**Kick-off: crop-spraying multicopter**

Rice co-operatives and contract sprayers need a battery-powered multicopter for small, wet fields that a tractor can't enter. We plan to build 60 a year.

What it must do:
- Carry and spray 10 litres (10 kg). One charge must empty a full tank and leave a fifth in reserve.
- Spray at least 1.4 L/min at 3 bar over a 3.5 m swath, flying 1.5 m above the crop, without wetting its own landing gear.
- Run on a 44.4 V nominal supply and hover with a full tank on 3,800 W.
- Weigh 14 kg with batteries and an empty tank, and at most 25 kg at take-off, the limit of the crews' licence.
- Come down under control with a full tank after one rotor fails.
- Span no more than 2,100 mm over the propeller tips, to suit the loading pads.
- Pack into 1,300 x 1,300 mm, 800 mm high, between a van's wheel arches. One person does this without tools.
- Stay airworthy after a full-tank landing at 1.5 m/s on hard ground.

In the field:
- Batteries are changed and the tank filled between flights without tools. Spilled chemical must stay away from the electrics.
- The pilot must see which way it faces at 100 m.
- A broken propeller or arm is replaced with hand tools.
- It lives in spray, rain, mud and strong sun, and is rinsed daily.

We are a small aircraft workshop with two assemblers. We have no dust extraction for cutting fibre laminates, so plan around that.

## Design

**1. Lifting a full tank, and surviving a dead rotor**
- I estimate 26.0 kg full, so eight rotors carry 26.0 x 9.81 / 8 = 32 N each. That is over the 25 kg limit; the check returns to it.
- If one rotor stops, the other seven can still balance lift, tilt and spin; four of them then carry 45 N each.
- Six rotors lose on two counts. After a failure at 25 kg, four would carry 61 N each. In a 2,100 mm span they could swing 665 mm propellers and hover on less power, but a blade left pointing down would strike the floor when its arm hangs.
- I choose eight 483 mm propellers on a 700 mm radius. Neighbouring tips clear each other by 53 mm.

**2. Direct drive**
- At 32 N the ideal power is 270 W a rotor. With a figure of merit of 0.65 the shaft needs 416 W, or 0.86 N m at 4,600 rpm.
- A 5015 outrunner of 170 rpm/V gives 1.0 N m continuously and 1.6 N m at peak. Full thrust, 56 N at 6,100 rpm, needs about 1.5 N m. No gearbox is needed.
- The blades fold on 5 mm shoulder screws. Each pulls an estimated 1.2 kN, which is 1,200 / (5.02 x 4) = 60 MPa on its bush, so the bush is solid phosphor bronze.

**3. Arms that thrust holds shut**
- Arms that swing sideways are an alternative, but thrust would pry at their hinge and lock in every flight.
- Mine fold down about a 5 mm pin 22 mm below the tube's axis. Thrust of 60 N at 182 mm gives 10.9 N m, which presses the faces above the pin together.
- A latch with an 18 N spring carries only the arm's weight, landing shocks and handling. Ramps lift its hook as the arm comes up.
- There is no damper: the arm is lowered by hand.

**4. Carbon tubes between metal plates**
- Two 1.5 mm plates of 7075-T6 stand 36 mm apart, with 16 slit clamps between them.
- Spars and arms are 30 x 1 mm woven carbon tube. It comes cut and drilled, so we make no dust, and its ends and holes are sealed with resin, which keeps wet carbon off the aluminium. The sixteen tubes weigh 0.62 kg; in 0.8 mm 7075 they would weigh 0.88 kg.
- From rotor to outer clamp is 483 mm: 60 N x 483 mm / 639 mm³ = 45 MPa. A landing asks less: the 0.5 kg beyond the fold pulls with 0.5 x 2,600 / 26 = 50 N.
- The screws that clamp the tubes are tightened to only 0.5 N m, so that they don't crush the wall: 830 N on 6 x 1 mm is 140 MPa.

**5. Landing loads into the plates, not into nylon**
- I estimate 1.3 kN on each skid in a 1.5 m/s landing with sliding skids. The skid lies 120 mm outboard of the leg's top, which gives 156 N m.
- A leg that stopped below the frame would put all of this through its printed socket. The leg therefore passes both plates, and the socket's two pilots bear in their holes. The couple is 156 N m / 37.5 mm = 4.2 kN, in the planes of the plates.
- The leg sees about 320 MPa at its upper bolt hole, bending and thrust together. 7075-T6 yields near 500 MPa.

**6. Liquid low and central, filled outside the body**
- The tank hangs under the frame's centre, so balance changes little as it empties.
- A filler on top would put spills over the batteries. A flat spout runs back to a neck 325 mm behind the centre, outside the shell.
- The tank's band rests on a 2 mm ring under eight M4 hangers.

**7. Spraying clear of the legs**
- Two 110° fan tips of the 02 size pass about 0.79 L/min each at 3 bar. A 6 bar diaphragm pump feeds them.
- The tips stand 1,365 mm apart and lean 13° outward. In still air the fan's inner edge passes 390 mm from the centre at skid level; the skid caps end at 358 mm.
- The booms fold back 105°. Disc springs press ridges into grooves, so 8 to 11 N at the nozzle moves a boom off its stop.

**8. Current and leads**
- Two 22.2 V, 12 Ah packs in series lie side by side over the frame. Packs of 14 Ah would weigh 0.5 kg more, and hold more than one tank and the reserve need.
- Eight motors at 30 A draw 240 A. The plugs carry 180 A, and 300 A for a minute.
- The flight supply has no fuse, because a blown one would drop the aircraft. A loop key under the belly cuts all drives on the ground.
- Each arm's leads run inside its tubes, with slack in the spar for folding. A rubber bung keeps the pull off the plugs. The 12 mm hoses are tied along the booms.

**9. A dry body that opens by hand**
- A formed ASA shell, a flat belly sheet and a gasketed lid enclose the central electrics. Two quarter-turn catches hold the lid.
- The nose is a separate red panel with a lamp, to show heading.

**Making**
- Laser-cut 7075: plates and tank ring. The trays and pump bracket are bent, so they are 5052.
- Sawn and drilled 7075 tube: legs, skids, booms.
- Moulded PA6-GF30: fold halves and latches, 480 a year of each, and 480 blades of each hand. The fold halves have 0.6° draft, and their cross holes are drilled in a jig, which avoids side cores.
- Powder-printed PA12: sockets, tees, boom fittings, ribs. Most of these are too few for moulds; tube seats get 0.3 mm of play.
- Thermoformed ASA: shell, nose, lid, all with leaning walls.
- Rotationally moulded HDPE: the tank, hollow in one piece with its spout.
- Milled aluminium: motor mounts and hubs. Turned: pins and blade bushes.
- Bought: carbon tubes for spars and arms, cut and drilled; motors, controllers, packs, pump, nozzles, fittings, fasteners. The distribution board is a fibre laminate too, so it must come routed and drilled.

**Assembly and service**
1. Press nuts and studs into the plates. Fit board, clamps and leg sockets, then close the frame.
2. Slide in the spars with their ribs and inner fold halves.
3. Fit belly, tank and pump, then legs and booms.
4. Pin on the outer arms, plug in their leads and push in the bungs.
5. Fit flight electronics, trays, shell, nose, batteries and lid.
6. Fit the propellers, and last the loop key.

To replace an outer arm, the batteries come out first, and for four of the arms a tray, to reach its plug. A propeller comes off whole with four screws.

**Check against the brief**
- 10 litres: met for volume, about 11 litres brim full; not within the mass limit.
- 14 kg empty: missed. I estimate 15.3 kg before leads and hoses. With them it is 16.0 kg, so 2.0 kg must still come off the model that follows before it is released: 0.4 kg by making the 0.9 kg of frame plates in carbon too (1.6 instead of 2.8 g/cm³), bought cut and drilled, up to 0.5 kg by still smaller packs, and the last 1.1 kg by a weight budget of every piece. Carbon plates cost more, their nuts and studs must be glued in instead of pressed, and their landing stresses have to be worked out anew.
- 25 kg at take-off: missed, at about 26.0 kg. At this weight crews could fill only 9.0 litres and stay legal. The aluminium plates are part of the reason. At 14 kg empty it takes off with 10 litres at 24 kg.
- 44.4 V: met, 2 x 22.2 V in series.
- 3,800 W hover: probably missed. With 87% efficient drives it takes 8 x 416 / 0.87 = 3,825 W full; to be tested. The lower weight must cure this too: at 24 kg it takes 3,825 x (24 / 26.0)^1.5 = 3,390 W.
- One tank per charge: to be tested. 80% of 533 Wh at 3,825 W lasts 6.7 minutes; spraying takes 6.3, and the power falls as the tank empties. At 24 kg still smaller packs must hold 3,390 x 6.3 / 60 / 0.8 = 445 Wh, so they save at most 3.1 x (1 - 445 / 533) = 0.5 kg.
- 1.4 L/min at 3 bar: to be tested. The tips pass 1.58 L/min, but the pump's 3.5 L/min is its open flow.
- Swath and dry landing gear: to be tested under downwash.
- Rotor failure: to be tested. 45 N is within 56 N, but needs about 1.2 N m, above the continuous rating, so the motors' heating during the descent has to be worked out.
- Span: met, 2 x 700 + 483 = 1,883 mm of 2,100.
- Packed size: met, about 1,150 mm of 1,300 each way with the blades turned in line with the arms, and 683 mm of 800 high, without tools.
- 1.5 m/s landing: to be tested. The plates may yield in spots and their edges may mark the nylon pilots. The skid tees touch hard ground after the caps squash only 2.5 mm. Before release the stresses round the holes in plates and legs must be worked out, and the caps made thicker.
- Batteries and filling: met as to tools, since catches, straps, plugs and tank cap open by hand. Spills are to be tested: the neck's rim is outside the shell and 71 mm below the hatch, but the loop key's socket opens below the belly. If liquid reaches it, it needs a drip lip.
- Heading at 100 m: to be tested.
- Field repair: met with hex keys, pliers and a cross-head screwdriver, provided that spare arms are stocked ready glued and riveted; an inner arm also needs the nose off, and all but the front two need the shell off as well.
- Weather and rinsing: to be tested. The aluminium rivets swell as they are set and may crack the resin in the carbon tubes' holes; wet carbon would then corrode them. They must be changed to stainless steel and set in wet sealant.

design.py (build123d, millimetres) builds the pieces and their assembly, and ends with product, the parts list, where each made piece names the folder of its shop programs. Its other words: bodies: what moves as one, the first standing still; joins: how the copies of a body hold; joints: a tree, each at 0 in the pose drawn; stops: copies that meet at the end of a range; followers: pushed along until they touch; springs: their two ends; cables: drawn only; order: each copy with the way it comes from, and how far; show: about six seconds of the product at work; carries: the load of its use; yearly: how many are made in a year; spec: the ratings, loads, sizes and flows of such a product; drives: what moves each axis; tools: tool points with their payload; balances: it walks, flies, swims or balances. Part 1 of 4:

FILE: design.py
"""Crop spraying octocopter, 10 litres. The nose points to -y; heights named _Z count from the plane of the arms' axes."""

import functools
import math

from build123d import *


# Layout
ARMS = 8
PITCH = 360 / ARMS
ARM_ANGLES = [PITCH / 2 + PITCH * k for k in range(ARMS)]
ARM_HEIGHT = 540
ROTOR_R = 700
TUBE_D, TUBE_WALL = 30, 0.8
ARM_WALL = 1  # of the carbon tubes: spars and arms
CLEAR = {3: 3.4, 4: 4.5}  # ISO 273 clearance holes
TAP_DRILL = {3: 2.5}
THREAD_PITCH = {3: 0.5, 4: 0.7}
GRIP = 0.04  # interference of plugs and bushes that are pushed home
RUBBER_GRIP = 0.8
KEY_HOLE, RIVET_SEAT, RIVET_GRIP = 3.1, 17, 3.1  # the rivets and dog screws that clock the arms' tubes

# Centre frame
PLATE_T, PLATE_Z = 1.5, 18
DECK_Z = PLATE_Z + PLATE_T
PLATE_R, WELL_R, CENTRE_HOLE_R = 226, 112, 52
BAYS = (45, 90, 135, 225, 270, 315)  # between the arms, where no leg stands
SCALLOP_R, SCALLOP_DEPTH = 70, 24
WINDOW_IN, WINDOW_OUT, WINDOW_MARGIN = 146, 190, 27
INNER_WINDOW_R, INNER_WINDOW_D = 100, 46
CLAMP_STATIONS = (136, 214)
CLAMP_W, CLAMP_T, CLAMP_SLIT, CLAMP_BOLT_Y = 46, 6, 2.5, 19
CLAMP_BORE, CLAMP_TAB, TAB_PLAY = TUBE_D + 0.05, 14, 0.3
SPAR_START = 128
POST_R = 175  # deck posts above the frame
POST_FLATS = {3: 5.5, 4: 7}  # of hexagon standoffs
CLINCH_D, STUD_D, STUD_L = 4.2, 3, 8  # M3 self-clinching nuts, standoffs and studs
FOOT_T, FOOT_SCREW_X = 3, 15  # of the lid posts and the antenna's mast
BUNG_T, LEAD_D, SIGNAL_D, BUNG_LEAD_Z = 8, 7, 2.5, 5

# Shell. Rows: height, radius of the shoulders' tips, their rounding, radius of the valleys, their rounding
STAR = [(-52, 459, 35, 273, 95), (-30, 457, 33, 270.5, 95), (-8, 455, 31, 268, 95), (8, 450, 28, 265, 95), (19, 439, 24, 262, 95), (27, 415, 21, 258, 95),
        (35, 376, 20, 254, 90), (43, 333, 21, 248, 80), (51, 290, 24, 236, 60), (59, 247, 28, 214, 40), (64, 220, 30, 196, 25)]
SKIN_T, RIM_Z, SHELL_HOLE = 1.2, -38, 4
DOME_R, DOME_H, DOME_Z = 243, 95, 48
POST_L = 80
LEDGE_Z, HATCH_R = DECK_Z + POST_L + SKIN_T, 166  # ledge under the lid
NOTCH_X, NOTCH_W, NOTCH_ROUND = 436, 33, 8.5
NOSE_SEAM, SEAM_GAP, SEAM_ROUND = [(150, 16), (298, 36), (312, 90)], 0.6, 12  # along and across the right front arm
NOSE_ARMS = (5, 6)
GLUE_GAP, STRIP_W, STRIP_T = 0.1, 14, 2.2  # lap under the nose's seams
RIB_R, PAD_Z, PAD_D = 380, 32.4, 14  # sunk screw pads
LID_POST_X, LID_POST_L, LID_PAD_D, LID_FLANGE_R = 150, 90, 44, 200
CATCH, CATCH_H, CATCH_PIN, LID_SLOT, LID_WASHER = (28, 8), 10, 4, (29, 9), (42, 22)  # turn buttons that hold the lid
GASKET_IN, GASKET_OUT, GASKET_T, GASKET_SQUEEZE = 195.5, 199.5, 4, 1.3
LID_Z = LEDGE_Z + GASKET_T - GASKET_SQUEEZE
LID_SEAT_Z = DECK_Z + LID_POST_L + SKIN_T
CATCH_SEAT, INSERT_D, INSERT_L = SKIN_T - 0.2, 4, 6  # the catch's screw seats on its insert
BELLY_Z, BELLY_T, BELLY_GAP = -34, 0.8, 0.6  # the skirt laps the belly's edge
FLOOR_Z = BELLY_Z + BELLY_T
RAIL_W, RAIL_H, RAIL_T, RAIL_SCREW_INSET, RAIL_SCREW_ANGLE = 8, 7, 1.2, 7, 42
BOOT_T, BOOT_LAP, BOOT_SQUEEZE = 3, 6, 1
GROMMET_AT, GROMMET_HOLE = [(-14, -224), (14, -224)], 16
LENS_Z, LENS_D, LENS_SPIGOT, LENS_BACK, LENS_SEAT, LENS_RISE = 2, 55, 50, 252, 22, 21
LAMP_D, LAMP_L, LENS_HOLLOW_D, LENS_HOLLOW_L = 44, 14, 34, 30

# Shoulder rib
RIB_COLLAR_D, RIB_COLLAR_L, RIB_WEB, RIB_BOSS_D, RIB_PILOT, RIB_RIVET_X = 34, 12, 1.5, 7, 2.3, 14
RIB_OUTLINE = [(37, FLOOR_Z), (35.7, -20), (34, 0), (32.5, 8), (30.5, 14), (26, 22.5), (19.5, 28.5), (15, 30.5)]

# Arm fold, about the faces that butt
FOLD_R, FOLD_L, FOLD_W, FOLD_DRAFT = 518, 52, 38, 0.6
SLEEVE_D, SOCKET_D, FLANGE_T, LEAD_HOLE = 37, TUBE_D + 0.2, 4, 22
CHEEK_T, LUG_T, LUG_Y, LUG_R = 3.4, 4, 14.4, 6.5
PIN_Z, PIN_D, PIN_PLAY, BUSH_D, LUG_DROP = -22, 5, 0.04, 7, 3  # the lugs are deeper where the hanging arm pulls on them
CLIP_GROOVE_D, CLIP_T, PIN_END = 4, 0.7, 1.5  # DIN 6799 size 4
FOLD_BOLT_X = 28
FOLD_RANGE = 91.4
STOP_ARM, STOP_TAIL, LEDGE_T, LEDGE_L = 14, 22, 4.5, 22  # the stop of the hanging arm: 1,300 N from 100 N at the rotor
CHEEK_TOP, CHEEK_TAIL, TOOTH_TOP, TOOTH_W = 37, 32.7, 35, 24
LATCH_X, LATCH_Z, LATCH_RANGE = -28, 31.5, 14
LATCH_TOP, LATCH_HEM, LATCH_T, LATCH_INSIDE = 41, 8, 2.5, 38.6
LATCH_W = 44.6
HOOK_T, HOOK_Z, RAMP_L = 2.6, 29, 17
HOOK_PLAY, LATCH_HOLE = 0.03, 5.4  # the latch floats on its pin, so that the hook drops behind a tooth that stands 0.3 too far out
SPRING_X, SPRING_SEAT_Z, SPRING_D, SPRING_WIRE, SPRING_FREE, SPIGOT_D = -44, 18.5, 7, 0.9, 27, 4.4  # 18 N
SPRING_L = LATCH_TOP - LATCH_T - SPRING_SEAT_Z

# Motor mount, about the rotor's axis
POD_D, POD_WALL, POD_TOP, POD_BOTTOM, POD_ROOF = 56, 1.5, 18, -17, 3
BOSS_D, BOSS_BORE, BOSS_END, BOSS_ROOT, TUBE_STOP = 34, TUBE_D + 0.1, -66, -31, -28
EAR_Y, EAR_H, EAR_END, PINCH_X, PINCH_Y, SPOT_D = 26, 13, -38, (-59, -45), 21, 6
SLIT_W, SLIT_END, SLIT_SAW_D, SLIT_SAW_Y = 1.5, -52, 40, 31
MOUNT_ROUND, MOUNT_RIVET_X = 6.5, -48
COVER_T, COVER_SCREW_R, COVER_BOSS_D, COVER_TAP = 1, 24, 7, 7
PHASE_HOLE_R, PHASE_HOLE_ANGLE, PHASE_HOLE_D = 19, 135, 8
ESC_D, ESC_H, DRAIN_R, DRAIN_D = 40, 13, 23, 2

# Outrunner 5015, 24 slots and 28 magnets
MOTOR_D, MOTOR_H, MOTOR_BASE_T, MOTOR_PCD, MOTOR_PILOT = 57, 36, 5, 30, 16
STATOR_D, STATOR_H, STATOR_Z, SLOTS, POLES = 50, 15, 11, 24, 28
SHAFT_D, BEARING_D, BEARING_W, BEARING_AT = 6, 13, 5, (1, 22)
SEAT_D, HUB_PCD = 26, 18
HUB_Z = POD_TOP + MOTOR_H

# Propeller 19 x 6.5
PROP_D, PIVOT_X, PIVOT_D = 483, 24, 5
HUB_T, HUB_W, HUB_EAR_R, HUB_SCREW_FLOOR = 9.5, 26, 7, 5
ROOT_R, ROOT_T, ROOT_L, BLADE_WASHER_D, BLADE_WASHER_T = 13, 4.3, 15, 15, 1.2
BLADE_BUSH_D, BLADE_BUSH_L, BLADE_BUSH_PLAY, BLADE_BUSH_LEAD, BLADE_BUSH_LEAD_D = 9, 4, 0.02, 0.4, 8.7
GATE_FLAT = 0.6  # on the back of the blade's eye, so that the gate's stub clears the hub
HUB_BLOCK_L, HUB_H = 2 * (PIVOT_X - ROOT_R - 0.2), 15
LINK_T, LINK_W, LINK_NOTCH = 3, 12, 6.7
SHOULDER_L, SEAT_FLOOR, SEAT_HOLE, WAVE_GAP = 15, 1.5, 4.1, 1.7  # the nut draws the shoulder home on the floor of its seat, which sets the wave spring's length
BLADE_Z = BLADE_WASHER_T + ROOT_T / 2
SHOULDER_SEAT = SHOULDER_L - 2 * BLADE_Z - LINK_T - WAVE_GAP
HUB_EAR_T = SHOULDER_SEAT + SEAT_FLOOR
BLADE_RANGE = 90.9
BLADE_EDGE, CAMBER = 0.8, 0.04  # 32 N at 4,600 rpm in hover, 56 N at 6,100
# Rows: distance from the pivot, leading edge, trailing edge, thickness, blade angle
BLADE = [(25, 13, -15, 4.3, 11), (41, 17, -25, 4.2, 20), (59, 18, -29, 4, 17.5), (82, 18, -28, 3.6, 14), (107, 17, -25, 3.2, 11.5), (132, 15, -22, 2.8, 9.5),
         (157, 13, -18, 2.4, 8.5), (182, 10, -15, 2, 7.5), (202, 6, -12, 1.7, 7), (PROP_D / 2 - PIVOT_X, -1, -9, 1.3, 6.5)]

# Landing gear
SKID_X, SKID_Y, LEAN, RAKE = 339, -105, 13, 10
SKID_D, SKID_L, SKID_CAP_D, SKID_CAP_L, SKID_CAP_END = 25, 626, 38, 34, 5
SKID_WALL = 1.5  # 320 MPa when it lands full at 1.5 m/s
SKID_HEIGHT = SKID_CAP_D / 2
LEG_REACH = (ARM_HEIGHT - SKID_HEIGHT) / math.cos(math.radians(LEAN)) / math.cos(math.radians(RAKE))  # from the skid's axis to the arms' plane
LEG_FOOT, LEG_L = 17, 552  # the leg passes both frame plates
PRINT_PLAY = 0.3
LEG_SLEEVE_D, LEG_COLLAR_D, LEG_SLEEVE_L = 36, 40, 122
LEG_CLAMP_D, LEG_CLAMP_L, LEG_SLIT, LEG_SLIT_L, LEG_RELIEF_D = 34.9, 12, 2, 42, 6  # a seat-post clamp draws the slit socket onto the leg
LEG_BOLTS = (42, 322, 441)  # tee, boom bracket, socket
SOCKET_BOLT_PITCH, SOCKET_POST_D, SOCKET_EAR, LIMITER_D = 48, 10, 70, 6
SOCKET_X, SOCKET_Y = 2, -2  # the middle of its bolts, from the leg's axis
SOCKET_HUB_D, SOCKET_FLANGE, SOCKET_FLANGE_T, SOCKET_ROOF, SOCKET_LEAD = 40, 62, 4, 4, 1
LOWER_SEAT_D, UPPER_SEAT_D, SOCKET_PILOT_L = 44, 38.5, 2.5  # the plates' holes, in which the socket's two pilots bear
TEE_L, TEE_D, TEE_H, TEE_BOLT_Y = 96, 33, 74, 32
WASHER_T = 0.8  # ISO 7089 M4

# Booms, in the leaning plane of the leg
BOOM_HINGE = (-32, 185, 317)
BOOM_D, BOOM_WALL, BOOM_REACH, BOOM_RANGE = 10, 1, 440, 105  # tube, knuckle, dogs and outrigger bear 30 N at the nozzle
BOOM_END, BOOM_BOLT_X, BOOM_SOCKET_D, BOOM_SOCKET_L = 15, 32, 18, 46
EYE_D, HINGE_D, EYE_H, EYE_RECESS, BOOM_PAD_T, OUTRIGGER_W = 30, 38, 18, 10.5, 14, 18
DOG_IN, DOG_OUT, DOG_ANGLE, DOG_H, DOG_PLAY = 5.5, 12.5, 50, 4, 0.3
DETENT_H, DETENT_TOP, DETENT_FLANK = 1, 1, 30  # ridges that hold the boom spread and folded
DISCS, DISC_D, DISC_T, DISC_FITTED = 6, 15, 0.5, 0.8  # each 1 high when free: 195 N as fitted, 280 on top of the ridges
BOOM_SPRING_Z, BOOM_SPRING_L = EYE_H / 2 - EYE_RECESS + 1, DISCS * DISC_FITTED
BOOM_SHOULDER_L, PIVOT_BORE = 25, PIVOT_D + 0.2  # the nut is drawn home on the pivot's shoulder, which sets the springs
BOOM_NUT_Z = BOOM_SPRING_Z + BOOM_SPRING_L - BOOM_SHOULDER_L
HOSE_D, HOSE_LIFT, TIES_AT = 12, 16, (100, 180, 260)
NOZZLE_SHANK, NOZZLE_TOP = 18, EYE_H / 2 + 7  # M18 x 1.5
G_QUARTER, G_QUARTER_PITCH = 13.16, 1.337  # ISO 228 G1/4 ports
PORT_ELBOW, NOZZLE_ELBOW = (16, 26, 20), (26, 38, 25)  # height of the tube's axis, reach, body
PUSH_IN = 16

# Tank
TANK_WALL = 3
NECK_D, NECK_BORE, NECK_TOP, NECK_PITCH, NECK_THREAD, NECK_L = 70, 58, 30, 3, 12, 18
NECK_Y, SPOUT_W = 325, 88  # it is filled and vented behind the body, clear of the electrics
MOUTH_Z, BASKET_D, BASKET_SEAT = NECK_TOP - NECK_L, 62, 2
CROWN_R, TANK_PAD_T = 95, 16
HANGER_R, HANGER_L, HANGER_THREAD, HANGER_HOLE = 170, 45, 4, 9  # the hangers pass through the belly, close beside the tank's band
STEP_Z = -DECK_Z - HANGER_L
BAND_R, BAND_TOP, BAND_ROUND = 163, -40, 6
TANK_TOP_R, TANK_LOW_R, TANK_LOW_Z, SUMP_R, SUMP_Z = 150, 123, -222, 42, -256
TANK_FLAT = 116
RING_R, RING_T, RING_LUG_R = 168, 2, 8
OUTLET_Y, OUTLET_D, FLOAT_Y, FLOAT_D, G_PITCH = -17, 26.44, 20, 20.96, 1.814  # ISO 228 G3/4 and G1/2
SUMP_BOSS_H, PLUG_HEAD, SCREEN_D, SCREEN_L = 8, 10, 22, 55
SUMP_HOLES = [(OUTLET_Y, 31), (FLOAT_Y, 25)]
SEAL_T, SEAL_SQUEEZE = 1.5, 0.25
VALVE_L, VALVE_PORT, VALVE_BORE, VALVE_FLATS, BALL_D, STEM_D, VALVE_NECK, VALVE_H = 42, 9, 8, 20, 11.2, 5, 17, 27

# Pump
PUMP_Y, PUMP_Z, PUMP_D, PUMP_CAN_L, PUMP_HEAD_D = -174, -156, 60, 73, 74
PORT_X, PORT_Z = 40, -68
PUMP_FOOT_Y, PUMP_FOOT_T, PUMP_SCREW_X, PUMP_SCREW_Z, BUFFER_L = 31, 4, 37, (-18, 54), 10
BRACKET_T, BRACKET_W, BRACKET_FLANGE, BRACKET_BOLT_X, BRACKET_BOLT_Y = 3, 92, 56, 38, -174
BRACKET_Y = PUMP_Y + PUMP_FOOT_Y + PUMP_FOOT_T + BUFFER_L
BRACKET_L, LEAD_TIE_Z = 118, -140
METER_L, HOSE_TEE_REACH = 36, 28

# Electrics
BOARD_R, BOARD_HOLE_R, BOARD_T, BOARD_SCREW_R, BOARD_STANDOFF = 90, 38, 2, 64, 6
BOARD_Z = -DECK_Z + BOARD_STANDOFF
XT60_R, XT60_PITCH, XT60_W, XT60_H, XT60_L, XT60_PLUG_L = 76, 7.2, 15.6, 8.2, 16, 18  # Amass XT60PW
SIGNAL_R, LOOM_R, SUPPLY_AT, SUPPLY_HOLE = 59, 48, [(12, 66), (-12, 66)], 6.5  # plus, minus
TERMINAL_W, TERMINAL_H, PALM_T, BARREL_D, BARREL_END, MAIN_LEAD_D = 12, 10, 2, 7.5, 24, 8.5
AUX_AT = [(-52, -56), (52, -56)]  # power module, pump
BATTERY, BATTERY_X = (76, 190, 50), 86
TRAY_T, TRAY_H, TRAY_STANDOFF, TRAY_SCREWS = 1, 15, 8, [(0, -86), (0, 86), (33, 0)]
TRAY_Z = PLATE_Z + TRAY_STANDOFF
BATTERY_PAD_T, LINER, LINER_T, STRAP_Y, STRAP_W, STRAP_T = 5, (60, 12), 3, 45, 20, 1.2
BATTERY_Z = TRAY_Z + TRAY_T + BATTERY_PAD_T
INLET_X, INLET_Y, INLET_BODY, INLET_SCREW_Y, CONTACT_Y = 14, 144, (16, 34), 23, 8
INLET_FLANGE, INLET_BACK, INLET_MOUTH, INLET_LEAD, PLUG_NOSE, PLUG_H = 5, 20, 19.5, 12, 14, 20
ISOLATOR_R, ISOLATOR_ANGLE = 205, 45
MONITOR, MONITOR_AT, MONITOR_SCREW_X = (22, 12, 24), (INLET_X, 184), 7.5
CONTROLLER, CONTROLLER_AT, DAMPER_T = (54, 39, 15), (0, -160), 3
POWER_MODULE, POWER_MODULE_AT = (40, 28, 12), (-118, -118)
RECEIVER, RECEIVER_AT = (44, 26, 12), (118, -118)
ANTENNA_D, ANTENNA_H, MAST_AT, ANTENNA_SCREW_Y = 62, 14, (0, -122), (15, -19)
MAST_D, MAST_BORE, MAST_PEG_D, MAST_PEG_Y = 10, 7, 4, -9

UP, DOWN = (Align.CENTER, Align.CENTER, Align.MIN), (Align.CENTER, Align.CENTER, Align.MAX)
CUT = Mode.SUBTRACT
SIDES = (1, -1)


def polar(radius, angle):
    return Vector(radius * math.cos(math.radians(angle)), radius * math.sin(math.radians(angle)))


def slope(angle):
    return math.tan(math.radians(angle))


def rod(d, start, end, end_d=None, mode=Mode.ADD):
    """Adds or cuts a round between two points, tapered if end_d is given."""
    way = Vector(end) - Vector(start)
    with Locations(Plane(start, z_dir=way)):
        if end_d is None:
            Cylinder(d / 2, way.length, align=UP, mode=mode)
        else:
            Cone(d / 2, end_d / 2, way.length, align=UP, mode=mode)


def disc(d, z0, z1, end_d=None, mode=Mode.ADD):
    rod(d, (0, 0, z0), (0, 0, z1), end_d, mode)


def outline(plane, corners):
    """A closed sketch; a corner with a third number is rounded to that radius."""
    with BuildSketch() as sketch:
        with BuildLine():
            Polyline([c[:2] for c in corners], close=True)
        make_face()
        for c in corners:
            if len(c) > 2:
                fillet(sketch.vertices().sort_by_distance((c[0], c[1], 0))[0], c[2])
    return plane * sketch.sketch


def hexagon(flats, z0, z1, mode=Mode.ADD):
    with BuildSketch(Plane.XY.offset(z0)) as sketch:
        RegularPolygon(flats / 2, 6, major_radius=False)
    extrude(sketch.sketch, z1 - z0, dir=(0, 0, 1), mode=mode)


# Places
CENTRE = Pos(0, 0, ARM_HEIGHT)
FLIP, ALONG_X, ALONG_Y = Rot(180, 0, 0), Rot(0, 90, 0), Rot(-90, 0, 0)
ARM = [CENTRE * Rot(0, 0, a) for a in ARM_ANGLES]
FOLD = [a * Pos(FOLD_R, 0, 0) for a in ARM]
POD = [a * Pos(ROTOR_R, 0, 0) for a in ARM]
MOTOR = [p * Pos(0, 0, POD_TOP) for p in POD]
HUB = [p * Location((0, 0, HUB_Z), (0, 0, -a)) for p, a in zip(POD, ARM_ANGLES)]
PIVOT = [[h * Rot(0, 0, t) * Pos(PIVOT_X, 0, HUB_T) for t in (0, 180)] for h in HUB]
GEAR = [Location((s * SKID_X, SKID_Y, SKID_HEIGHT), (0, -s * LEAN, 0)) for s in SIDES]
RAKED = Rot(-RAKE, 0, 0)
LEG = [g * RAKED for g in GEAR]
LEG_TOP = (LEG[0] * Pos(0, 0, LEG_REACH)).position
SOCKET_AXIS = Rot(0, -LEAN, 0) * RAKED
SOCKET_BOLTS = [(SOCKET_X + x * SOCKET_BOLT_PITCH / 2, SOCKET_Y + y * SOCKET_BOLT_PITCH / 2) for x in SIDES for y in SIDES]
FRAME_SOCKET_BOLTS = [(s * (LEG_TOP.X + x), LEG_TOP.Y + y) for s in SIDES for x, y in SOCKET_BOLTS]
BOOM = [g * Location((s * BOOM_HINGE[0], *BOOM_HINGE[1:]), (0, 0, 90 - 90 * s)) for g, s in zip(GEAR, SIDES)]
NOZZLE = [b * Location((BOOM_REACH, 0, 0), (0, 0, 180)) for b in BOOM]
PUMP = CENTRE * Pos(0, PUMP_Y, PUMP_Z)
PUMP_SCREWS = [(s * PUMP_SCREW_X, z) for s in SIDES for z in PUMP_SCREW_Z]
PUMP_PORT = [PUMP * Rot(0, 0, 90 - 90 * s) * Pos(PORT_X, 0, PORT_Z) * ALONG_X for s in SIDES]  # suction, delivery
PLUG_SEAT_Z = SUMP_Z - SUMP_BOSS_H
VALVE_Z = PLUG_SEAT_Z - PLUG_HEAD + VALVE_PORT - VALVE_L / 2
VALVE = CENTRE * Pos(0, OUTLET_Y, VALVE_Z)
OUTLET = VALVE * Location((0, 0, -VALVE_L / 2), (0, 0, -70)) * FLIP
METER = PUMP * Pos(-PORT_X - PORT_ELBOW[0], 0, PORT_Z - PORT_ELBOW[1] - METER_L / 2)
HOSE_TEE = METER * Pos(0, 0, -METER_L / 2 - HOSE_TEE_REACH)
TRAY = [CENTRE * Rot(0, 0, 90 - 90 * s) * Pos(BATTERY_X, 0, 0) for s in SIDES]
TRAY_POINTS = [(s * (BATTERY_X + x), s * y) for s in SIDES for x, y in TRAY_SCREWS]
POST_POINTS = [polar(POST_R, a) for a in ARM_ANGLES]
HANGER_POINTS = [polar(HANGER_R, a) for a in ARM_ANGLES]
BOARD_POINTS = [polar(BOARD_SCREW_R, 45 + 90 * k) for k in range(4)]
COVER_POINTS = [polar(COVER_SCREW_R, 120 * k) for k in range(3)]
MOTOR_POINTS = [polar(MOTOR_PCD / 2, 90 * k) for k in range(4)]
HUB_POINTS = [polar(HUB_PCD / 2, 45 + 90 * k) for k in range(4)]
CLAMP_POINTS = [Vector(x, s * CLAMP_BOLT_Y).rotate(Axis.Z, a) for a in ARM_ANGLES for x in CLAMP_STATIONS for s in SIDES]
SPAR_SCREWS = [polar(CLAMP_STATIONS[0], a) for a in ARM_ANGLES]
FOOT_SCREWS = [(x + s * FOOT_SCREW_X, y) for x, y in ((LID_POST_X, 0), (-LID_POST_X, 0), MAST_AT) for s in SIDES]
MONITOR_SCREWS = [(MONITOR_AT[0] + s * MONITOR_SCREW_X, MONITOR_AT[1]) for s in SIDES]
INLET_PLAN = [Location((s * INLET_X, INLET_Y, 0), (0, 0, 90 - 90 * s)) for s in SIDES]  # the left one is turned about, which puts the packs in series
ISOLATOR_PLAN = Rot(0, 0, ISOLATOR_ANGLE) * Pos(ISOLATOR_R, 0, 0)
INLET = [CENTRE * p * Pos(0, 0, PLATE_Z) for p in INLET_PLAN]
ISOLATOR = CENTRE * ISOLATOR_PLAN * Pos(0, 0, -PLATE_Z) * FLIP
VALLEY = [CENTRE * Rot(0, 0, PITCH * k) for k in range(ARMS)]


# Centre frame
def leg_passing(side, z):
    """Where a leg's axis passes the height z."""
    way = (SOCKET_AXIS * Pos(0, 0, 1)).position
    return Vector(side * (LEG_TOP.X + way.X * z / way.Z), LEG_TOP.Y + way.Y * z / way.Z)


LOWER_SEATS, UPPER_SEATS = ([leg_passing(s, level * (PLATE_Z + PLATE_T / 2)) for s in SIDES] for level in (-1, 1))


def plate_sketch(windows, scallops):
    """What both frame plates share; windows and scallops: the directions between arms in which it is lightened."""
    with BuildSketch() as plate:
        Circle(PLATE_R)
        with Locations([(s * (LEG_TOP.X + SOCKET_X), LEG_TOP.Y + SOCKET_Y) for s in SIDES]):
            Rectangle(SOCKET_EAR, SOCKET_EAR)
        with Locations([polar(PLATE_R + SCALLOP_R - SCALLOP_DEPTH, a) for a in scallops]):
            Circle(SCALLOP_R, mode=CUT)
        fillet(plate.vertices().filter_by(lambda v: math.hypot(v.X, v.Y) > PLATE_R - 1 and abs(v.Y) > 1), 7)
        near, far = ((x * math.sin(math.radians(PITCH / 2)) - WINDOW_MARGIN) / math.cos(math.radians(PITCH / 2)) for x in (WINDOW_IN, WINDOW_OUT))
        window = outline(Plane.XY, [(WINDOW_IN, -near, 8), (WINDOW_OUT, -far, 8), (WINDOW_OUT, far, 8), (WINDOW_IN, near, 8)])
        for angle in windows:
            add(window, rotation=angle, mode=CUT)
        with Locations(FRAME_SOCKET_BOLTS):
            Circle(CLEAR[4] / 2, mode=CUT)
    return plate.sketch


def inlet_cut_out():
    """Cuts a panel socket's opening and screw holes."""
    RectangleRounded(INLET_BODY[0] + 0.6, INLET_BODY[1] + 0.6, 1)
    with GridLocations(1, 2 * INLET_SCREW_Y, 1, 2):
        Circle(CLEAR[3] / 2)


def make_lower_plate():
    with BuildPart() as plate:
        extrude(plate_sketch(BAYS, [a for a in BAYS if a != ISOLATOR_ANGLE]), PLATE_T)
        with BuildSketch():
            Circle(CENTRE_HOLE_R)
            with PolarLocations(INNER_WINDOW_R, ARMS):
                Circle(INNER_WINDOW_D / 2)
            with Locations(LOWER_SEATS):
                Circle(LOWER_SEAT_D / 2)
            with Locations(HANGER_POINTS):
                Circle(HANGER_THREAD / 2)
            with Locations([*BOARD_POINTS, *CLAMP_POINTS]):
                Circle(CLINCH_D / 2)
            with PolarLocations(0, ARMS, PITCH / 2), Locations([(x, 0) for x in CLAMP_STATIONS]):
                Rectangle(CLAMP_T + TAB_PLAY, CLAMP_TAB + TAB_PLAY)
            with Locations(ISOLATOR_PLAN):
                inlet_cut_out()
        extrude(amount=PLATE_T, mode=CUT)
    return plate.part


def make_upper_plate():
    with BuildPart() as plate:
        extrude(plate_sketch((45, 135), BAYS), PLATE_T)
        with BuildSketch():
            Circle(WELL_R)
            with Locations(UPPER_SEATS):
                Circle(UPPER_SEAT_D / 2)
            with Locations(POST_POINTS):
                Circle(STUD_D / 2)
            with Locations([*TRAY_POINTS, *FOOT_SCREWS, (MAST_AT[0], MAST_AT[1] + MAST_PEG_Y)]):
                Circle(CLINCH_D / 2)
            with Locations([*CLAMP_POINTS, *SPAR_SCREWS, *MONITOR_SCREWS]):
                Circle(CLEAR[3] / 2)
            with Locations(INLET_PLAN):
                inlet_cut_out()
        extrude(amount=PLATE_T, mode=CUT)
    return plate.part


def clamp_outline():
    with BuildSketch() as face:
        RectangleRounded(CLAMP_W, 2 * PLATE_Z, 1)
        with Locations((0, -PLATE_Z)):  # the tab that stands it in the lower plate
            RectangleRounded(CLAMP_TAB, 2 * (PLATE_T - 0.1), 0.7)
    return face.sketch


def make_spar_clamp():
    """Lying flat; it stands between the plates, and the bolt across its slit draws it onto the spar. The thread on top takes the spar's dog screw."""
    with BuildPart() as clamp:
        with BuildSketch():
            add(clamp_outline())
            Circle(CLAMP_BORE / 2, mode=CUT)
            Rectangle(CLAMP_W, CLAMP_SLIT, align=(Align.MIN, Align.CENTER), mode=CUT)
        extrude(amount=CLAMP_T)
        disc(CLAMP_BORE, CLAMP_T - 0.5, CLAMP_T, CLAMP_BORE + 1, CUT)
        for s in SIDES:
            rod(CLEAR[3], (s * CLAMP_BOLT_Y, -PLATE_Z, CLAMP_T / 2), (s * CLAMP_BOLT_Y, PLATE_Z, CLAMP_T / 2), mode=CUT)
        rod(3, (0, 0, CLAMP_T / 2), (0, PLATE_Z, CLAMP_T / 2), mode=CUT)
    return clamp.part


def tube(d, wall, length, holes=(), keys=()):
    """A length of tube along z; holes: (place, diameter) of cross holes along x; keys: places of holes in the wall at +y, which clock it."""
    with BuildPart() as part:
        with BuildSketch():
            Circle(d / 2)
            Circle(d / 2 - wall, mode=CUT)
        extrude(amount=length)
        for z, hole in holes:
            rod(hole, (-d, 0, z), (d, 0, z), mode=CUT)
        for z in keys:
            rod(KEY_HOLE, (0, 0, z), (0, d, z), mode=CUT)
    return part.part


TUBES = {
    "spar": (TUBE_D, ARM_WALL, FOLD_R - FLANGE_T - SPAR_START, [(FOLD_R - FOLD_BOLT_X - SPAR_START, CLEAR[3])], [x - SPAR_START for x in (CLAMP_STATIONS[0], RIB_R + RIB_RIVET_X)]),
    "arm": (TUBE_D, ARM_WALL, ROTOR_R + TUBE_STOP - FOLD_R - FLANGE_T, [(FOLD_BOLT_X - FLANGE_T, CLEAR[3])], [ROTOR_R + MOUNT_RIVET_X - FOLD_R - FLANGE_T]),
    "leg": (TUBE_D, TUBE_WALL, LEG_L, [(z - LEG_FOOT, CLEAR[4]) for z in LEG_BOLTS], []),
    "skid": (SKID_D, SKID_WALL, SKID_L, [(SKID_L / 2 + TEE_BOLT_Y, CLEAR[4])], []),
    "limiter": (LIMITER_D, TUBE_WALL, 2 * PLATE_Z, [], []),
    "boom": (BOOM_D, BOOM_WALL, BOOM_REACH - 2 * BOOM_END, [(x - BOOM_END, CLEAR[3]) for x in (BOOM_BOLT_X, BOOM_REACH - BOOM_BOLT_X)], []),
}


def make_spar():
    return tube(*TUBES["spar"])


def make_lead_bung():
    """Grips both leads in the spar's mouth, so that folding the arm doesn't pull on the plugs. It goes over the leads by its slits once they are plugged in;
    half of it stands out, to be pulled before they are unplugged."""
    with BuildPart() as bung:
        with BuildSketch():
            Circle((TUBE_D - 2 * ARM_WALL + RUBBER_GRIP) / 2)
            for s, d in zip(SIDES, (SIGNAL_D, LEAD_D)):
                with Locations((0, s * BUNG_LEAD_Z)):
                    Circle(d / 2, mode=CUT)
                    Rectangle(1, TUBE_D, align=(Align.CENTER, Align.MIN if s > 0 else Align.MAX), mode=CUT)
        extrude(amount=BUNG_T)
    return bung.part


def make_arm_tube():
    return tube(*TUBES["arm"])


def make_leg():
    return tube(*TUBES["leg"])


def make_skid():
    return tube(*TUBES["skid"])


def make_socket_sleeve():
    """Bears a socket bolt's clamping force between the plates, in place of the nylon round it."""
    return tube(*TUBES["limiter"])


def make_boom_tube():
    return tube(*TUBES["boom"])


# Shell
def star(tip, tip_round, valley, valley_round):
    """One level outline of the body: round shoulder tips and round valleys, joined by straight flanks."""
    a, b = Vector(tip - tip_round, 0), polar(valley + valley_round, PITCH / 2)
    out = polar(1, math.degrees(math.atan2((b - a).Y, (b - a).X) - math.acos((tip_round + valley_round) / (b - a).length)))
    outer, inner = a + out * tip_round, b - out * valley_round
    edges = []
    for angle in ARM_ANGLES:
        left_out, left_in, right_out, right_in = (Vector(p.X, s * p.Y).rotate(Axis.Z, angle) for s in SIDES for p in (outer, inner))
        edges += [Edge.make_line(right_in, right_out), Edge.make_three_point_arc(right_out, polar(tip, angle), left_out), Edge.make_line(left_out, left_in),
                  Edge.make_three_point_arc(left_in, polar(valley, angle + PITCH / 2), right_in.rotate(Axis.Z, PITCH))]
    return Wire(edges)


def dome(wall, top):
    """Half the dome's section, wall inside the skin, cut level at top."""
    with BuildSketch(Plane.XZ) as section:
        with BuildLine():
            EllipticalCenterArc((0, DOME_Z), DOME_R - wall, DOME_H - wall, start_angle=0, arc_size=90)
            Polyline((0, DOME_Z + DOME_H - wall), (0, 0), (DOME_R - wall + 2, 0), (DOME_R - wall, DOME_Z))
        make_face()
        with Locations((0, top - wall)):
            Rectangle(4 * DOME_R, DOME_H, align=(Align.CENTER, Align.MIN), mode=CUT)
    return section.sketch


@functools.cache
def body(wall=0):
    """The solid body up to the ledge, wall inside the skin: its steep foot moves inward, its flat crests sink."""
    rows = []
    for z, tip, tip_round, valley, valley_round in STAR:
        flat = min(max((z + 8) / 30, 0), 1)
        inset = wall * (1 - 0.3 * flat)
        rows.append(Pos(0, 0, z - 0.85 * wall * flat) * star(tip - inset, tip_round - inset, valley - inset, valley_round + inset))
    with BuildPart() as solid:
        revolve(dome(wall, LEDGE_Z), Axis.Z)
        add(Solid.make_loft(rows))
        with Locations((0, 0, PAD_Z - wall)), PolarLocations(RIB_R, ARMS, PITCH / 2):
            Cone(PAD_D / 2 + wall / 3, PAD_D / 2 + wall / 3 + 12, 8, align=UP, mode=CUT)
    return solid.part


@functools.cache
def skin():
    """Shell and nose before they are parted."""
    with BuildPart() as shell:
        add(body())
        add(body(SKIN_T), mode=CUT)
        split(bisect_by=Plane.XY.offset(RIM_Z))
        with BuildSketch(Plane.XY.offset(RIM_Z - 1)):
            Circle(HATCH_R)
            with PolarLocations(NOTCH_X + 25, ARMS, PITCH / 2):
                RectangleRounded(50, NOTCH_W, NOTCH_ROUND)
            for radius in (POST_R, RIB_R):
                with PolarLocations(radius, ARMS, PITCH / 2):
                    Circle(SHELL_HOLE / 2)
        extrude(amount=2 * DOME_H, mode=CUT)
    return shell.part


def nose_plan(grow):
    """The nose panel's share of the body, seen from above."""
    right = [Vector(p).rotate(Axis.Z, ARM_ANGLES[NOSE_ARMS[1]]) for p in [*NOSE_SEAM, (FOLD_R, NOSE_SEAM[-1][1])]]
    corners = [(s * p.X, p.Y, *([SEAM_ROUND] if p is right[1] else [])) for s in SIDES for p in right[::s]]
    with BuildSketch() as plan:
        add(outline(Plane.XY, corners))
        offset(amount=grow, kind=Kind.INTERSECTION)
    return plan.sketch


def make_body_shell():
    with BuildPart() as shell:
        add(skin())
        extrude(nose_plan(SEAM_GAP / 2), 2 * DOME_H, both=True, mode=CUT)
    return shell.part


def make_nose_panel():
    with BuildPart() as nose:
        add(skin())
        extrude(nose_plan(-SEAM_GAP / 2), 2 * DOME_H, both=True, mode=Mode.INTERSECT)
        rod(LENS_SPIGOT, (0, -LENS_BACK + 2, LENS_Z), (0, -LENS_BACK - 2 * LENS_SEAT, LENS_Z), mode=CUT)
    return nose.part


@functools.cache
def make_right_seam_strip():
    """Glued under the shell's edge; the nose laps onto it, bedded in sealant that doesn't set."""
    with BuildSketch(Plane.XY.offset(FLOOR_Z + RAIL_H + 0.5)) as plan:
        add(nose_plan(STRIP_W / 2))
        add(nose_plan(-STRIP_W / 2), mode=CUT)
        Circle(HATCH_R + 1, mode=CUT)
        Rectangle(RIB_R, 2 * RIB_R, align=(Align.MIN, Align.CENTER), mode=Mode.INTERSECT)
    with BuildPart() as strip:
        extrude(plan.sketch, 2 * DOME_H)
        add(body(SKIN_T + GLUE_GAP), mode=Mode.INTERSECT)
        add(body(SKIN_T + GLUE_GAP + STRIP_T), mode=CUT)
    return strip.part


def make_left_seam_strip():
    with BuildPart() as strip:
        add(make_right_seam_strip())
        mirror(about=Plane.YZ, mode=Mode.REPLACE)
    return strip.part


def skirt(inset):
    """The sizes of the skirt's outline level with the belly, inset from its outer face."""
    (low_z, *low), (high_z, *high) = STAR[:2]
    tip, tip_round, valley, valley_round = (a + (b - a) * (FLOOR_Z - low_z) / (high_z - low_z) for a, b in zip(low, high))
    return tip - inset, tip_round - inset, valley - inset, valley_round + inset


def rail_screws():
    *_, valley, valley_round = skirt(RAIL_SCREW_INSET)
    return [Vector(valley + valley_round, 0) - polar(valley_round, s * RAIL_SCREW_ANGLE) for s in SIDES]


def make_rim_rail():
    """Glued inside the skirt from rib to rib, about the body's axis; the belly is screwed up against it."""
    end = [Vector(RIB_R - RIB_WEB, y).rotate(Axis.Z, PITCH / 2) for y in (0, -RIB_R * slope(PITCH / 2))]
    with BuildPart() as rail:
        extrude(outline(Plane.XY.offset(FLOOR_Z), [(0, 0), (end[0].X, -end[0].Y), (end[1].X, 0), (end[0].X, end[0].Y)]), RAIL_H)
        extrude(Pos(0, 0, FLOOR_Z) * Face(star(*skirt(SKIN_T + RAIL_W))), RAIL_H, dir=(0, 0, 1), mode=CUT)
        extrude(Pos(0, 0, FLOOR_Z + RAIL_T) * Face(star(*skirt(SKIN_T + RAIL_T + 1))), RAIL_H, dir=(0, 0, 1), mode=CUT)
        with Locations((0, 0, FLOOR_Z)), Locations(rail_screws()):
            Cylinder(RIB_BOSS_D / 2 + 1, RAIL_H, align=UP)
            Cylinder(RIB_PILOT / 2, RAIL_H, align=UP, mode=CUT)
        add(body(SKIN_T + GLUE_GAP), mode=Mode.INTERSECT)
    return rail.part


def lid_form(wall):
    with BuildPart() as form:
        revolve(dome(wall, DOME_Z + DOME_H - 0.05).rotate(Axis.Z, 90), Axis.Z)
        with Locations([(s * LID_POST_X, 0, LID_SEAT_Z - wall) for s in SIDES]):  # finger wells
            Cone(LID_PAD_D / 2 + wall / 2, LID_PAD_D / 2 + wall / 2 + 21, 30, align=UP, mode=CUT)
        fillet(form.edges().filter_by(GeomType.BSPLINE).filter_by(lambda e: abs(abs(e.center().X) - LID_POST_X) < 2 * LID_PAD_D), 4 - wall)
    return form.part


def lid_slots():
    with BuildSketch(Plane.XY.offset(LID_Z)) as slots:
        with GridLocations(2 * LID_POST_X, 1, 2, 1):
            SlotOverall(*LID_SLOT, rotation=90)
    return slots.sketch


def make_dome_lid():
    with BuildPart() as lid:
        add(lid_form(0))
        disc(2 * LID_FLANGE_R, LID_Z, LID_Z + SKIN_T, 2 * LID_FLANGE_R - SKIN_T)  # lies flat on the gasket
        add(lid_form(SKIN_T), mode=CUT)
        split(bisect_by=Plane.XY.offset(LID_Z))
        extrude(lid_slots(), DOME_H, mode=CUT)
    return lid.part


def foot():
    """Adds a foot that two screws hold on the deck."""
    with BuildSketch() as sole:
        SlotCenterToCenter(2 * FOOT_SCREW_X, 9)
        Circle(9)
        with GridLocations(2 * FOOT_SCREW_X, 1, 2, 1):
            Circle(CLEAR[3] / 2, mode=CUT)
    extrude(sole.sketch, FOOT_T)
    disc(16, FOOT_T, 4 * FOOT_T, MAST_D)


def make_lid_post():
    """Its oblong spigot locates the lid, which lies on the foam round it."""
    flange = LID_POST_L - GASKET_T + GASKET_SQUEEZE
    with BuildPart() as post:
        foot()
        disc(MAST_D, 0, flange)
        disc(MAST_D, flange - 10, flange - 2, LID_WASHER[1] - 2)
        with BuildSketch(Plane.XY.offset(flange)):
            SlotOverall(*LID_WASHER, rotation=90)
        extrude(amount=-2)
        with BuildSketch(Plane.XY.offset(flange)):
            SlotOverall(LID_SLOT[0] - 2 * PRINT_PLAY, LID_SLOT[1] - 2 * PRINT_PLAY, rotation=90)
        extrude(amount=LID_POST_L + CATCH_SEAT - flange)
        disc(MAST_BORE, 0, flange - 10, mode=CUT)
        disc(INSERT_D, 0, LID_POST_L + CATCH_SEAT, mode=CUT)
    return post.part


def make_lid_washer():
    with BuildPart() as washer:
        with BuildSketch():
            SlotOverall(*LID_WASHER, rotation=90)
            SlotOverall(*LID_SLOT, rotation=90, mode=CUT)
        extrude(amount=GASKET_T)
    return washer.part


def make_lid_catch():
    """Stays on its post. In line with the slot it guides the lid down; a quarter turn runs its bevels onto the lid, and squeezes the foam."""
    with BuildPart() as catch:
        with BuildSketch():
            SlotOverall(*CATCH)
        with BuildSketch(Plane.XY.offset(CATCH_H - 0.2)):
            SlotOverall(CATCH[0] - 4, CATCH[1] - 1)
        loft()
        for s in SIDES:
            extrude(outline(Plane.YZ, [(s * 2, 0), (s * (CATCH[1] / 2 + 1), 0), (s * (CATCH[1] / 2 + 1), 2)]), CATCH[0], both=True, mode=CUT)
        disc(CATCH_PIN + PRINT_PLAY, 0, CATCH_H, mode=CUT)
    return catch.part


def ring(outer, inner, thickness):
    with BuildPart() as part:
        with BuildSketch():
            Circle(outer / 2)
            Circle(inner / 2, mode=CUT)
        extrude(amount=thickness)
    return part.part


def make_lid_gasket():
    """Keeps spray and rain off the batteries."""
    return ring(2 * GASKET_OUT, 2 * GASKET_IN, GASKET_T)


def leg_slot():
    """The ends of the slot by which the belly passes up over the right leg's slanting socket."""
    return leg_passing(1, BELLY_Z), leg_passing(1, 14 - LEG_SLEEVE_L)


def make_belly_sheet():
    with BuildPart() as belly:
        with BuildSketch():
            add(Face(star(*skirt(SKIN_T + BELLY_GAP))))
            with PolarLocations(RIB_R, ARMS, PITCH / 2):
                Circle(CLEAR[3] / 2, mode=CUT)
            with PolarLocations(0, ARMS), Locations(rail_screws()):
                Circle(CLEAR[3] / 2, mode=CUT)
            with Locations(HANGER_POINTS):
                Circle(HANGER_HOLE / 2, mode=CUT)
            with Locations(GROMMET_AT):
                Circle(GROMMET_HOLE / 2, mode=CUT)
            with Locations(ISOLATOR_PLAN):
                RectangleRounded(INLET_BODY[0] + 1, INLET_BODY[1] + 1, 1.5, mode=CUT)
            for s in SIDES:
                top, low = (Vector(s * p.X, p.Y) for p in leg_slot())
                SlotCenterPoint((top + low) / 2, low, LEG_COLLAR_D + 2, mode=CUT)
        extrude(amount=BELLY_T)
    return belly.part


def make_leg_boot():
    """Half of the foam that is stuck under a leg's slot, and hugs the socket."""
    top, low = leg_slot()
    length = (low - top).length
    with BuildPart() as boot:
        with BuildSketch():
            SlotCenterPoint((length / 2, 0), (length, 0), LEG_COLLAR_D + 2 + 2 * BOOT_LAP)
            SlotCenterPoint((0.5, 0), (1.2, 0), LEG_SLEEVE_D - 2 * BOOT_SQUEEZE, mode=CUT)
            split(bisect_by=Plane.XZ, keep=Keep.BOTTOM)
        extrude(amount=BOOT_T)
    return boot.part


def make_shoulder_rib():
    """Glued on the spar and clocked by a rivet, it carries the shell and the belly, and shuts the shoulder's open tip off from the electrics."""
    end = RIB_RIVET_X + 6
    with BuildPart() as rib:
        rod(RIB_COLLAR_D, (-RIB_COLLAR_L / 2, 0, 0), (RIB_COLLAR_L / 2, 0, 0))
        extrude(outline(Plane.YZ, [(s * y, z) for s in SIDES for y, z in RIB_OUTLINE[::s]]), RIB_WEB / 2, both=True)
        Box(end, 10, RIVET_SEAT, align=(Align.MIN, Align.CENTER, Align.MIN))
        for z in (PAD_Z - SKIN_T, FLOOR_Z):
            disc(RIB_BOSS_D, 0, z)
            disc(RIB_PILOT, z, 0, mode=CUT)
        rod(TUBE_D + PRINT_PLAY, (-RIB_COLLAR_L / 2, 0, 0), (end, 0, 0), mode=CUT)
        rod(TUBE_D + PRINT_PLAY + 1.2, (-RIB_COLLAR_L / 2, 0, 0), (0.6 - RIB_COLLAR_L / 2, 0, 0), TUBE_D + PRINT_PLAY, CUT)
        rod(KEY_HOLE, (RIB_RIVET_X, 0, 0), (RIB_RIVET_X, 0, RIVET_SEAT), mode=CUT)
    return rib.part

def make_nose_lens():
    with BuildPart() as lens:
        with BuildSketch(Plane.XZ):
            with BuildLine():
                spigot = LENS_SPIGOT / 2 - 0.1
                Polyline((0, LENS_SEAT + LENS_RISE), (0, LENS_HOLLOW_L), (LENS_HOLLOW_D / 2, LENS_HOLLOW_L), (LENS_HOLLOW_D / 2, LAMP_L), (LAMP_D / 2 + 0.05, LAMP_L),
                         (LAMP_D / 2 + 0.05, 0.5), (LAMP_D / 2 + 0.55, 0), (spigot - 0.5, 0), (spigot, 0.5), (spigot, LENS_SEAT), (LENS_D / 2, LENS_SEAT))
                RadiusArc((LENS_D / 2, LENS_SEAT), (0, LENS_SEAT + LENS_RISE), -(LENS_D ** 2 / 4 + LENS_RISE ** 2) / (2 * LENS_RISE))
            make_face()
        revolve(axis=Axis.Z)
    return lens.part


# Arm fold
def wall_plan(outer, thickness, start, end):
    """A pair of lengthwise walls seen from above, thickest at the parting and drafted toward both ends."""
    stations = [(x, abs(x) * slope(FOLD_DRAFT)) for x in (start, 0, end)]
    corners = [(x, outer - d) for x, d in stations] + [(x, outer - thickness + d) for x, d in stations[::-1]]
    return [outline(Plane.XY, [(x, s * y) for x, y in corners]) for s in SIDES]


def walls(side_view, plan):
    with BuildPart() as pair:
        for sketch in plan:
            extrude(sketch, LATCH_TOP, both=True)
        extrude(side_view, FOLD_W, both=True, mode=Mode.INTERSECT)
    return pair.part


def fold_socket(way):
    """Cuts the tube's socket and the lead's way; way: -1 in the root, 1 in the knuckle."""
    mouth = SOCKET_D + 2 * (FOLD_L - FLANGE_T) * slope(0.5)
    rod(SOCKET_D, (way * FLANGE_T, 0, 0), (way * FOLD_L, 0, 0), mouth, CUT)
    rod(mouth - 0.1, (way * (FOLD_L - 0.6), 0, 0), (way * FOLD_L, 0, 0), mouth + 1.1, CUT)
    rod(LEAD_HOLE, (0, 0, 0), (way * FLANGE_T, 0, 0), LEAD_HOLE + 0.4, CUT)


def make_fold_root(drilled=True):
    lean, low, toe = FOLD_L * slope(FOLD_DRAFT), PIN_Z - LUG_R, PIN_Z - STOP_ARM
    side_view = outline(Plane.XZ, [(0, CHEEK_TOP + 0.4), (LATCH_X - 5, CHEEK_TOP), (-FOLD_L, CHEEK_TAIL), (-FOLD_L, low + lean), (-STOP_TAIL, low), (0, toe), (LUG_R, toe + 0.1, 0.5),
                                   (LUG_R, PIN_Z + LUG_R - 0.1, LUG_R - 0.2), (0, PIN_Z + LUG_R)])
    with BuildPart() as root:
        rod(SLEEVE_D, (0, 0, 0), (-FOLD_L, 0, 0), SLEEVE_D - 2 * lean)
        add(walls(side_view, wall_plan(FOLD_W / 2, CHEEK_T, -FOLD_L, LUG_R + 1)))
        stop = LATCH_TOP - LATCH_T  # the latch rests on the butting wall
        extrude(outline(Plane.XZ, [(0, 0), (0, CHEEK_TOP - 0.5), (-FLANGE_T, CHEEK_TOP - 0.6), (-FLANGE_T, 0)]), FOLD_W / 2 - 1, both=True)
        extrude(outline(Plane.XZ, [(0, 0), (0, stop), (-FLANGE_T + 1.2, stop - 0.1), (-FLANGE_T + 1.2, 0)]), TOOTH_W / 2, both=True)
        seat, rail = SPRING_SEAT_Z - (SPRING_X + SPRING_D / 2) * slope(FOLD_DRAFT), SPRING_D / 2 - 0.2  # a channel in which the spring stands
        channel = [(rail + 2.6, 0), (rail + 2.6, seat + 2.5), (rail, seat + 2.5), (rail, seat)]
        extrude(outline(Plane.YZ, [(s * y, z) for s in SIDES for y, z in channel[::s]]), FOLD_L, dir=(-1, 0, 0), taper=FOLD_DRAFT)
        fold_socket(-1)
        if drilled:
            for d, x, z in ((PIN_D, 0, PIN_Z), (PIN_D, LATCH_X, LATCH_Z), (CLEAR[3], -FOLD_BOLT_X, 0)):
                rod(d, (x, -FOLD_W, z), (x, FOLD_W, z), mode=CUT)
    return root.part


def make_fold_knuckle(drilled=True):
    lean, low = FOLD_L * slope(FOLD_DRAFT), PIN_Z - LUG_R - LUG_DROP
    with BuildSketch(Plane.XZ) as side_view:
        Polygon((0, low), (FOLD_L, low + LUG_DROP + 2), (FOLD_L, -5), (0, -5), align=None)
        SlotCenterPoint((0, PIN_Z - LUG_DROP / 2), (0, PIN_Z), 2 * LUG_R)
    with BuildPart() as knuckle:
        heel = PIN_Z + LUG_R + 0.2
        face = [(FOLD_W / 2, heel), (FOLD_W / 2, 14, 3), (TOOTH_W / 2, TOOTH_TOP, 3)]
        extrude(outline(Plane.YZ, [(s * c[0], *c[1:]) for s in SIDES for c in face[::s]]), FLANGE_T, dir=(1, 0, 0), taper=FOLD_DRAFT)
        extrude(outline(Plane.XZ, [(FLANGE_T, LATCH_Z + 0.5), (FLANGE_T, TOOTH_TOP), (FLANGE_T - 1, TOOTH_TOP)]), FOLD_W, both=True, mode=CUT)  # lead-in for the hook
        rod(SLEEVE_D, (0, 0, 0), (FOLD_L, 0, 0), SLEEVE_D - 2 * lean)
        add(walls(side_view.sketch, wall_plan(LUG_Y, LUG_T, -LUG_R - 1, FOLD_L)))
        with BuildSketch(Plane.YZ):  # ledges that land on the root's ears when the arm hangs down
            with Locations((0, heel)):
                Rectangle(FOLD_W, LEDGE_T, align=(Align.CENTER, Align.MIN))
        extrude(amount=LEDGE_L, taper=FOLD_DRAFT)
        with BuildSketch(Plane.YZ):  # flats for the cross bolt
            Rectangle(FOLD_W, 9)
        extrude(amount=FOLD_L, taper=FOLD_DRAFT)
        fold_socket(1)
        if drilled:
            for d, x, z in ((BUSH_D, 0, PIN_Z), (CLEAR[3], FOLD_BOLT_X, 0)):
                rod(d, (x, -FOLD_W, z), (x, FOLD_W, z), mode=CUT)
    return knuckle.part


def latch_section(inside, below=0):
    """The latch's outside or its hollow, carried on below the hem if asked."""
    top, half, bend = (LATCH_TOP - LATCH_T, LATCH_INSIDE / 2, 1) if inside else (LATCH_TOP, LATCH_INSIDE / 2 + LATCH_T - 0.05, 1 + LATCH_T)
    hem = half + (top - LATCH_HEM + below) * slope(1)
    return outline(Plane.YZ, [(-hem, LATCH_HEM - below), (hem, LATCH_HEM - below), (half, top, bend), (-half, top, bend)])


def latch_side_view():
    return outline(Plane.XZ, [(-FOLD_L, LATCH_HEM), (FOLD_L, LATCH_HEM), (FOLD_L - 3, LATCH_TOP + 1), (1 - FOLD_L, LATCH_TOP + 1)])


def make_fold_latch(drilled=True):
    roof, hook = LATCH_TOP - LATCH_T, FLANGE_T + HOOK_PLAY
    with BuildPart() as latch:
        extrude(latch_section(False), FOLD_L, both=True)
        extrude(latch_section(True, 1), FOLD_L, both=True, mode=CUT)
        extrude(outline(Plane.XZ, [(hook - 0.06, roof + 1), (hook + 0.04, HOOK_Z), (hook + HOOK_T - 0.6, HOOK_Z), (hook + HOOK_T, roof + 1)]), LATCH_INSIDE / 2 + 1, both=True)
        for s in SIDES:  # ramps that lift the hook as the arm comes up
            ramp = outline(Plane.XZ.offset(s * TOOTH_W / 4), [(hook + 1, roof + 1), (hook + 1, HOOK_Z), (hook + 2, HOOK_Z), (hook + 2 + RAMP_L, roof + 1)])
            wedge = outline(Plane.YZ, [(-s * TOOTH_W / 4 + y, z) for y, z in ((-0.9, roof + 1), (-0.7, HOOK_Z), (0.7, HOOK_Z), (0.9, roof + 1))])
            add(extrude(ramp, 2, both=True, mode=Mode.PRIVATE) & extrude(wedge, FOLD_L, both=True, mode=Mode.PRIVATE))
        rod(SPIGOT_D, (SPRING_X, 0, roof), (SPRING_X, 0, roof - 11), SPIGOT_D - 0.8)
        extrude(latch_side_view(), LATCH_W, both=True, mode=Mode.INTERSECT)
        if drilled:
            rod(LATCH_HOLE, (LATCH_X, -LATCH_W, LATCH_Z), (LATCH_X, LATCH_W, LATCH_Z), mode=CUT)
    return latch.part


FOLD_GRIP, LATCH_GRIP = FOLD_W + 0.4, LATCH_W


def grooved_pin(grip):
    end = grip / 2 + CLIP_T + PIN_END
    with BuildPart() as pin:
        Cylinder((PIN_D - PIN_PLAY) / 2, 2 * end)
        chamfer(pin.edges().filter_by(GeomType.CIRCLE), 0.4)
        with BuildSketch(Plane.XZ):
            with Locations([(CLIP_GROOVE_D / 2 + 1, s * (grip + CLIP_T) / 2) for s in SIDES]):
                Rectangle(2, CLIP_T + 0.05)
        revolve(axis=Axis.Z, mode=CUT)
    return pin.part


def make_fold_pin():
    return grooved_pin(FOLD_GRIP)


def make_latch_pin():
    return grooved_pin(LATCH_GRIP)


def make_latch_spring():
    return ring(SPRING_D, SPRING_D - 2 * SPRING_WIRE, SPRING_L)


# Rotor unit
def mount_plan():
    with BuildSketch() as plan:
        Circle(POD_D / 2)
        Polygon((0, BOSS_D / 2), (EAR_END, BOSS_D / 2), (EAR_END, EAR_Y), (BOSS_END, EAR_Y), (BOSS_END, -BOSS_D / 2), (0, -BOSS_D / 2), align=None)
        fillet(plan.vertices().filter_by(lambda v: abs(abs(v.Y) - BOSS_D / 2) < 0.01 and v.X > BOSS_END + 1), MOUNT_ROUND)
        fillet(plan.vertices().filter_by(lambda v: v.Y > EAR_Y - 0.01 and v.X < EAR_END + 0.01), 2)
    return plan.sketch


def mount_cavity():
    with BuildSketch() as cavity:
        Circle(POD_D / 2 - POD_WALL)
        with Locations(COVER_POINTS):
            Circle(COVER_BOSS_D / 2, mode=CUT)
        fillet(cavity.vertices(), MOUNT_ROUND)
    return cavity.sketch


def mount_boss():
    """The tube clamp seen from its end: a round with an ear on one side."""
    with BuildSketch() as boss:
        Circle(BOSS_D / 2)
        Rectangle(EAR_Y + 2, EAR_H, align=(Align.MIN, Align.CENTER))
        fillet(boss.vertices().filter_by(lambda v: v.X < BOSS_D / 2 and abs(v.Y) > 1), MOUNT_ROUND)
    return boss.sketch


def tapped(d, at, z, way, depth, drilled):
    """Cuts a blind tapped hole from the face at z."""
    rod(d, (at[0], at[1], z), (at[0], at[1], z + way * depth), mode=CUT)
    rod(TAP_DRILL[d], (at[0], at[1], z), (at[0], at[1], z + way * drilled), mode=CUT)


def make_motor_mount():
    with BuildPart() as mount:
        extrude(Plane.XY.offset(POD_BOTTOM) * mount_plan(), POD_TOP - POD_BOTTOM)
        with BuildSketch(Plane.YZ.offset(BOSS_END)):
            Rectangle(2 * POD_D, 2 * POD_D)
            add(mount_boss(), mode=CUT)
        extrude(amount=BOSS_ROOT - BOSS_END, mode=CUT)
        extrude(Plane.XY.offset(POD_BOTTOM) * mount_cavity(), POD_TOP - POD_ROOF - POD_BOTTOM, mode=CUT)
        rod(BOSS_BORE, (BOSS_END, 0, 0), (TUBE_STOP, 0, 0), mode=CUT)
        rod(BOSS_BORE + 1, (BOSS_END, 0, 0), (BOSS_END + 0.5, 0, 0), BOSS_BORE, CUT)
        rod(LEAD_HOLE, (TUBE_STOP, 0, 0), (TUBE_STOP + 6, 0, 0), mode=CUT)
        rod(KEY_HOLE, (MOUNT_RIVET_X, 0, 0), (MOUNT_RIVET_X, 0, POD_TOP), mode=CUT)
        with Locations((0, 0, POD_TOP)):
            Cylinder(MOTOR_PILOT / 2, POD_ROOF, align=DOWN, mode=CUT)
            with Locations(MOTOR_POINTS):
                Cylinder(CLEAR[3] / 2, POD_ROOF, align=DOWN, mode=CUT)
            with Locations(polar(PHASE_HOLE_R, PHASE_HOLE_ANGLE)):
                Cylinder(PHASE_HOLE_D / 2, POD_ROOF, align=DOWN, mode=CUT)
        for p in COVER_POINTS:
            tapped(3, (p.X, p.Y), POD_BOTTOM, 1, COVER_TAP, COVER_TAP + 2)
        for x in PINCH_X:
            rod(SPOT_D, (x, PINCH_Y, EAR_H / 2), (x, PINCH_Y, POD_TOP), mode=CUT)
            rod(CLEAR[3], (x, PINCH_Y, 0), (x, PINCH_Y, POD_TOP), mode=CUT)
            rod(3, (x, PINCH_Y, 0), (x, PINCH_Y, POD_BOTTOM), mode=CUT)
        with BuildSketch():
            SlotCenterPoint((BOSS_END, SLIT_SAW_Y), (SLIT_END, SLIT_SAW_Y), SLIT_SAW_D)
        extrude(amount=SLIT_W / 2, both=True, mode=CUT)
    return mount.part


def make_pod_cover():
    with BuildPart() as cover:
        with BuildSketch():
            Circle(POD_D / 2)
            with Locations(COVER_POINTS):
                Circle(CLEAR[3] / 2, mode=CUT)
            with Locations((-DRAIN_R, 0)):
                Circle(DRAIN_D / 2, mode=CUT)
        extrude(amount=COVER_T)
    return cover.part


def make_speed_controller():
    with BuildPart() as esc:
        disc(ESC_D, 0, ESC_H)
        fillet(esc.edges().sort_by(Axis.Z)[-1], 1.5)
    return esc.part


def make_motor_base():
    with BuildPart() as base:
        disc(MOTOR_D - 2, 0, MOTOR_BASE_T)
        disc(MOTOR_PILOT - 0.05, -1.5, BEARING_AT[1] + BEARING_W)  # pilot and bearing tube
        disc(BEARING_D - 2, -1.5, MOTOR_H, mode=CUT)
        disc(BEARING_D, -1.5, BEARING_AT[0] + BEARING_W, mode=CUT)
        disc(BEARING_D, BEARING_AT[1], MOTOR_H, mode=CUT)
        with Locations(MOTOR_POINTS):
            Cylinder(1.5, MOTOR_BASE_T, align=UP, mode=CUT)
        with PolarLocations(PHASE_HOLE_R, 4, PHASE_HOLE_ANGLE):
            Cylinder(5.5, MOTOR_BASE_T, align=UP, mode=CUT)
    return base.part
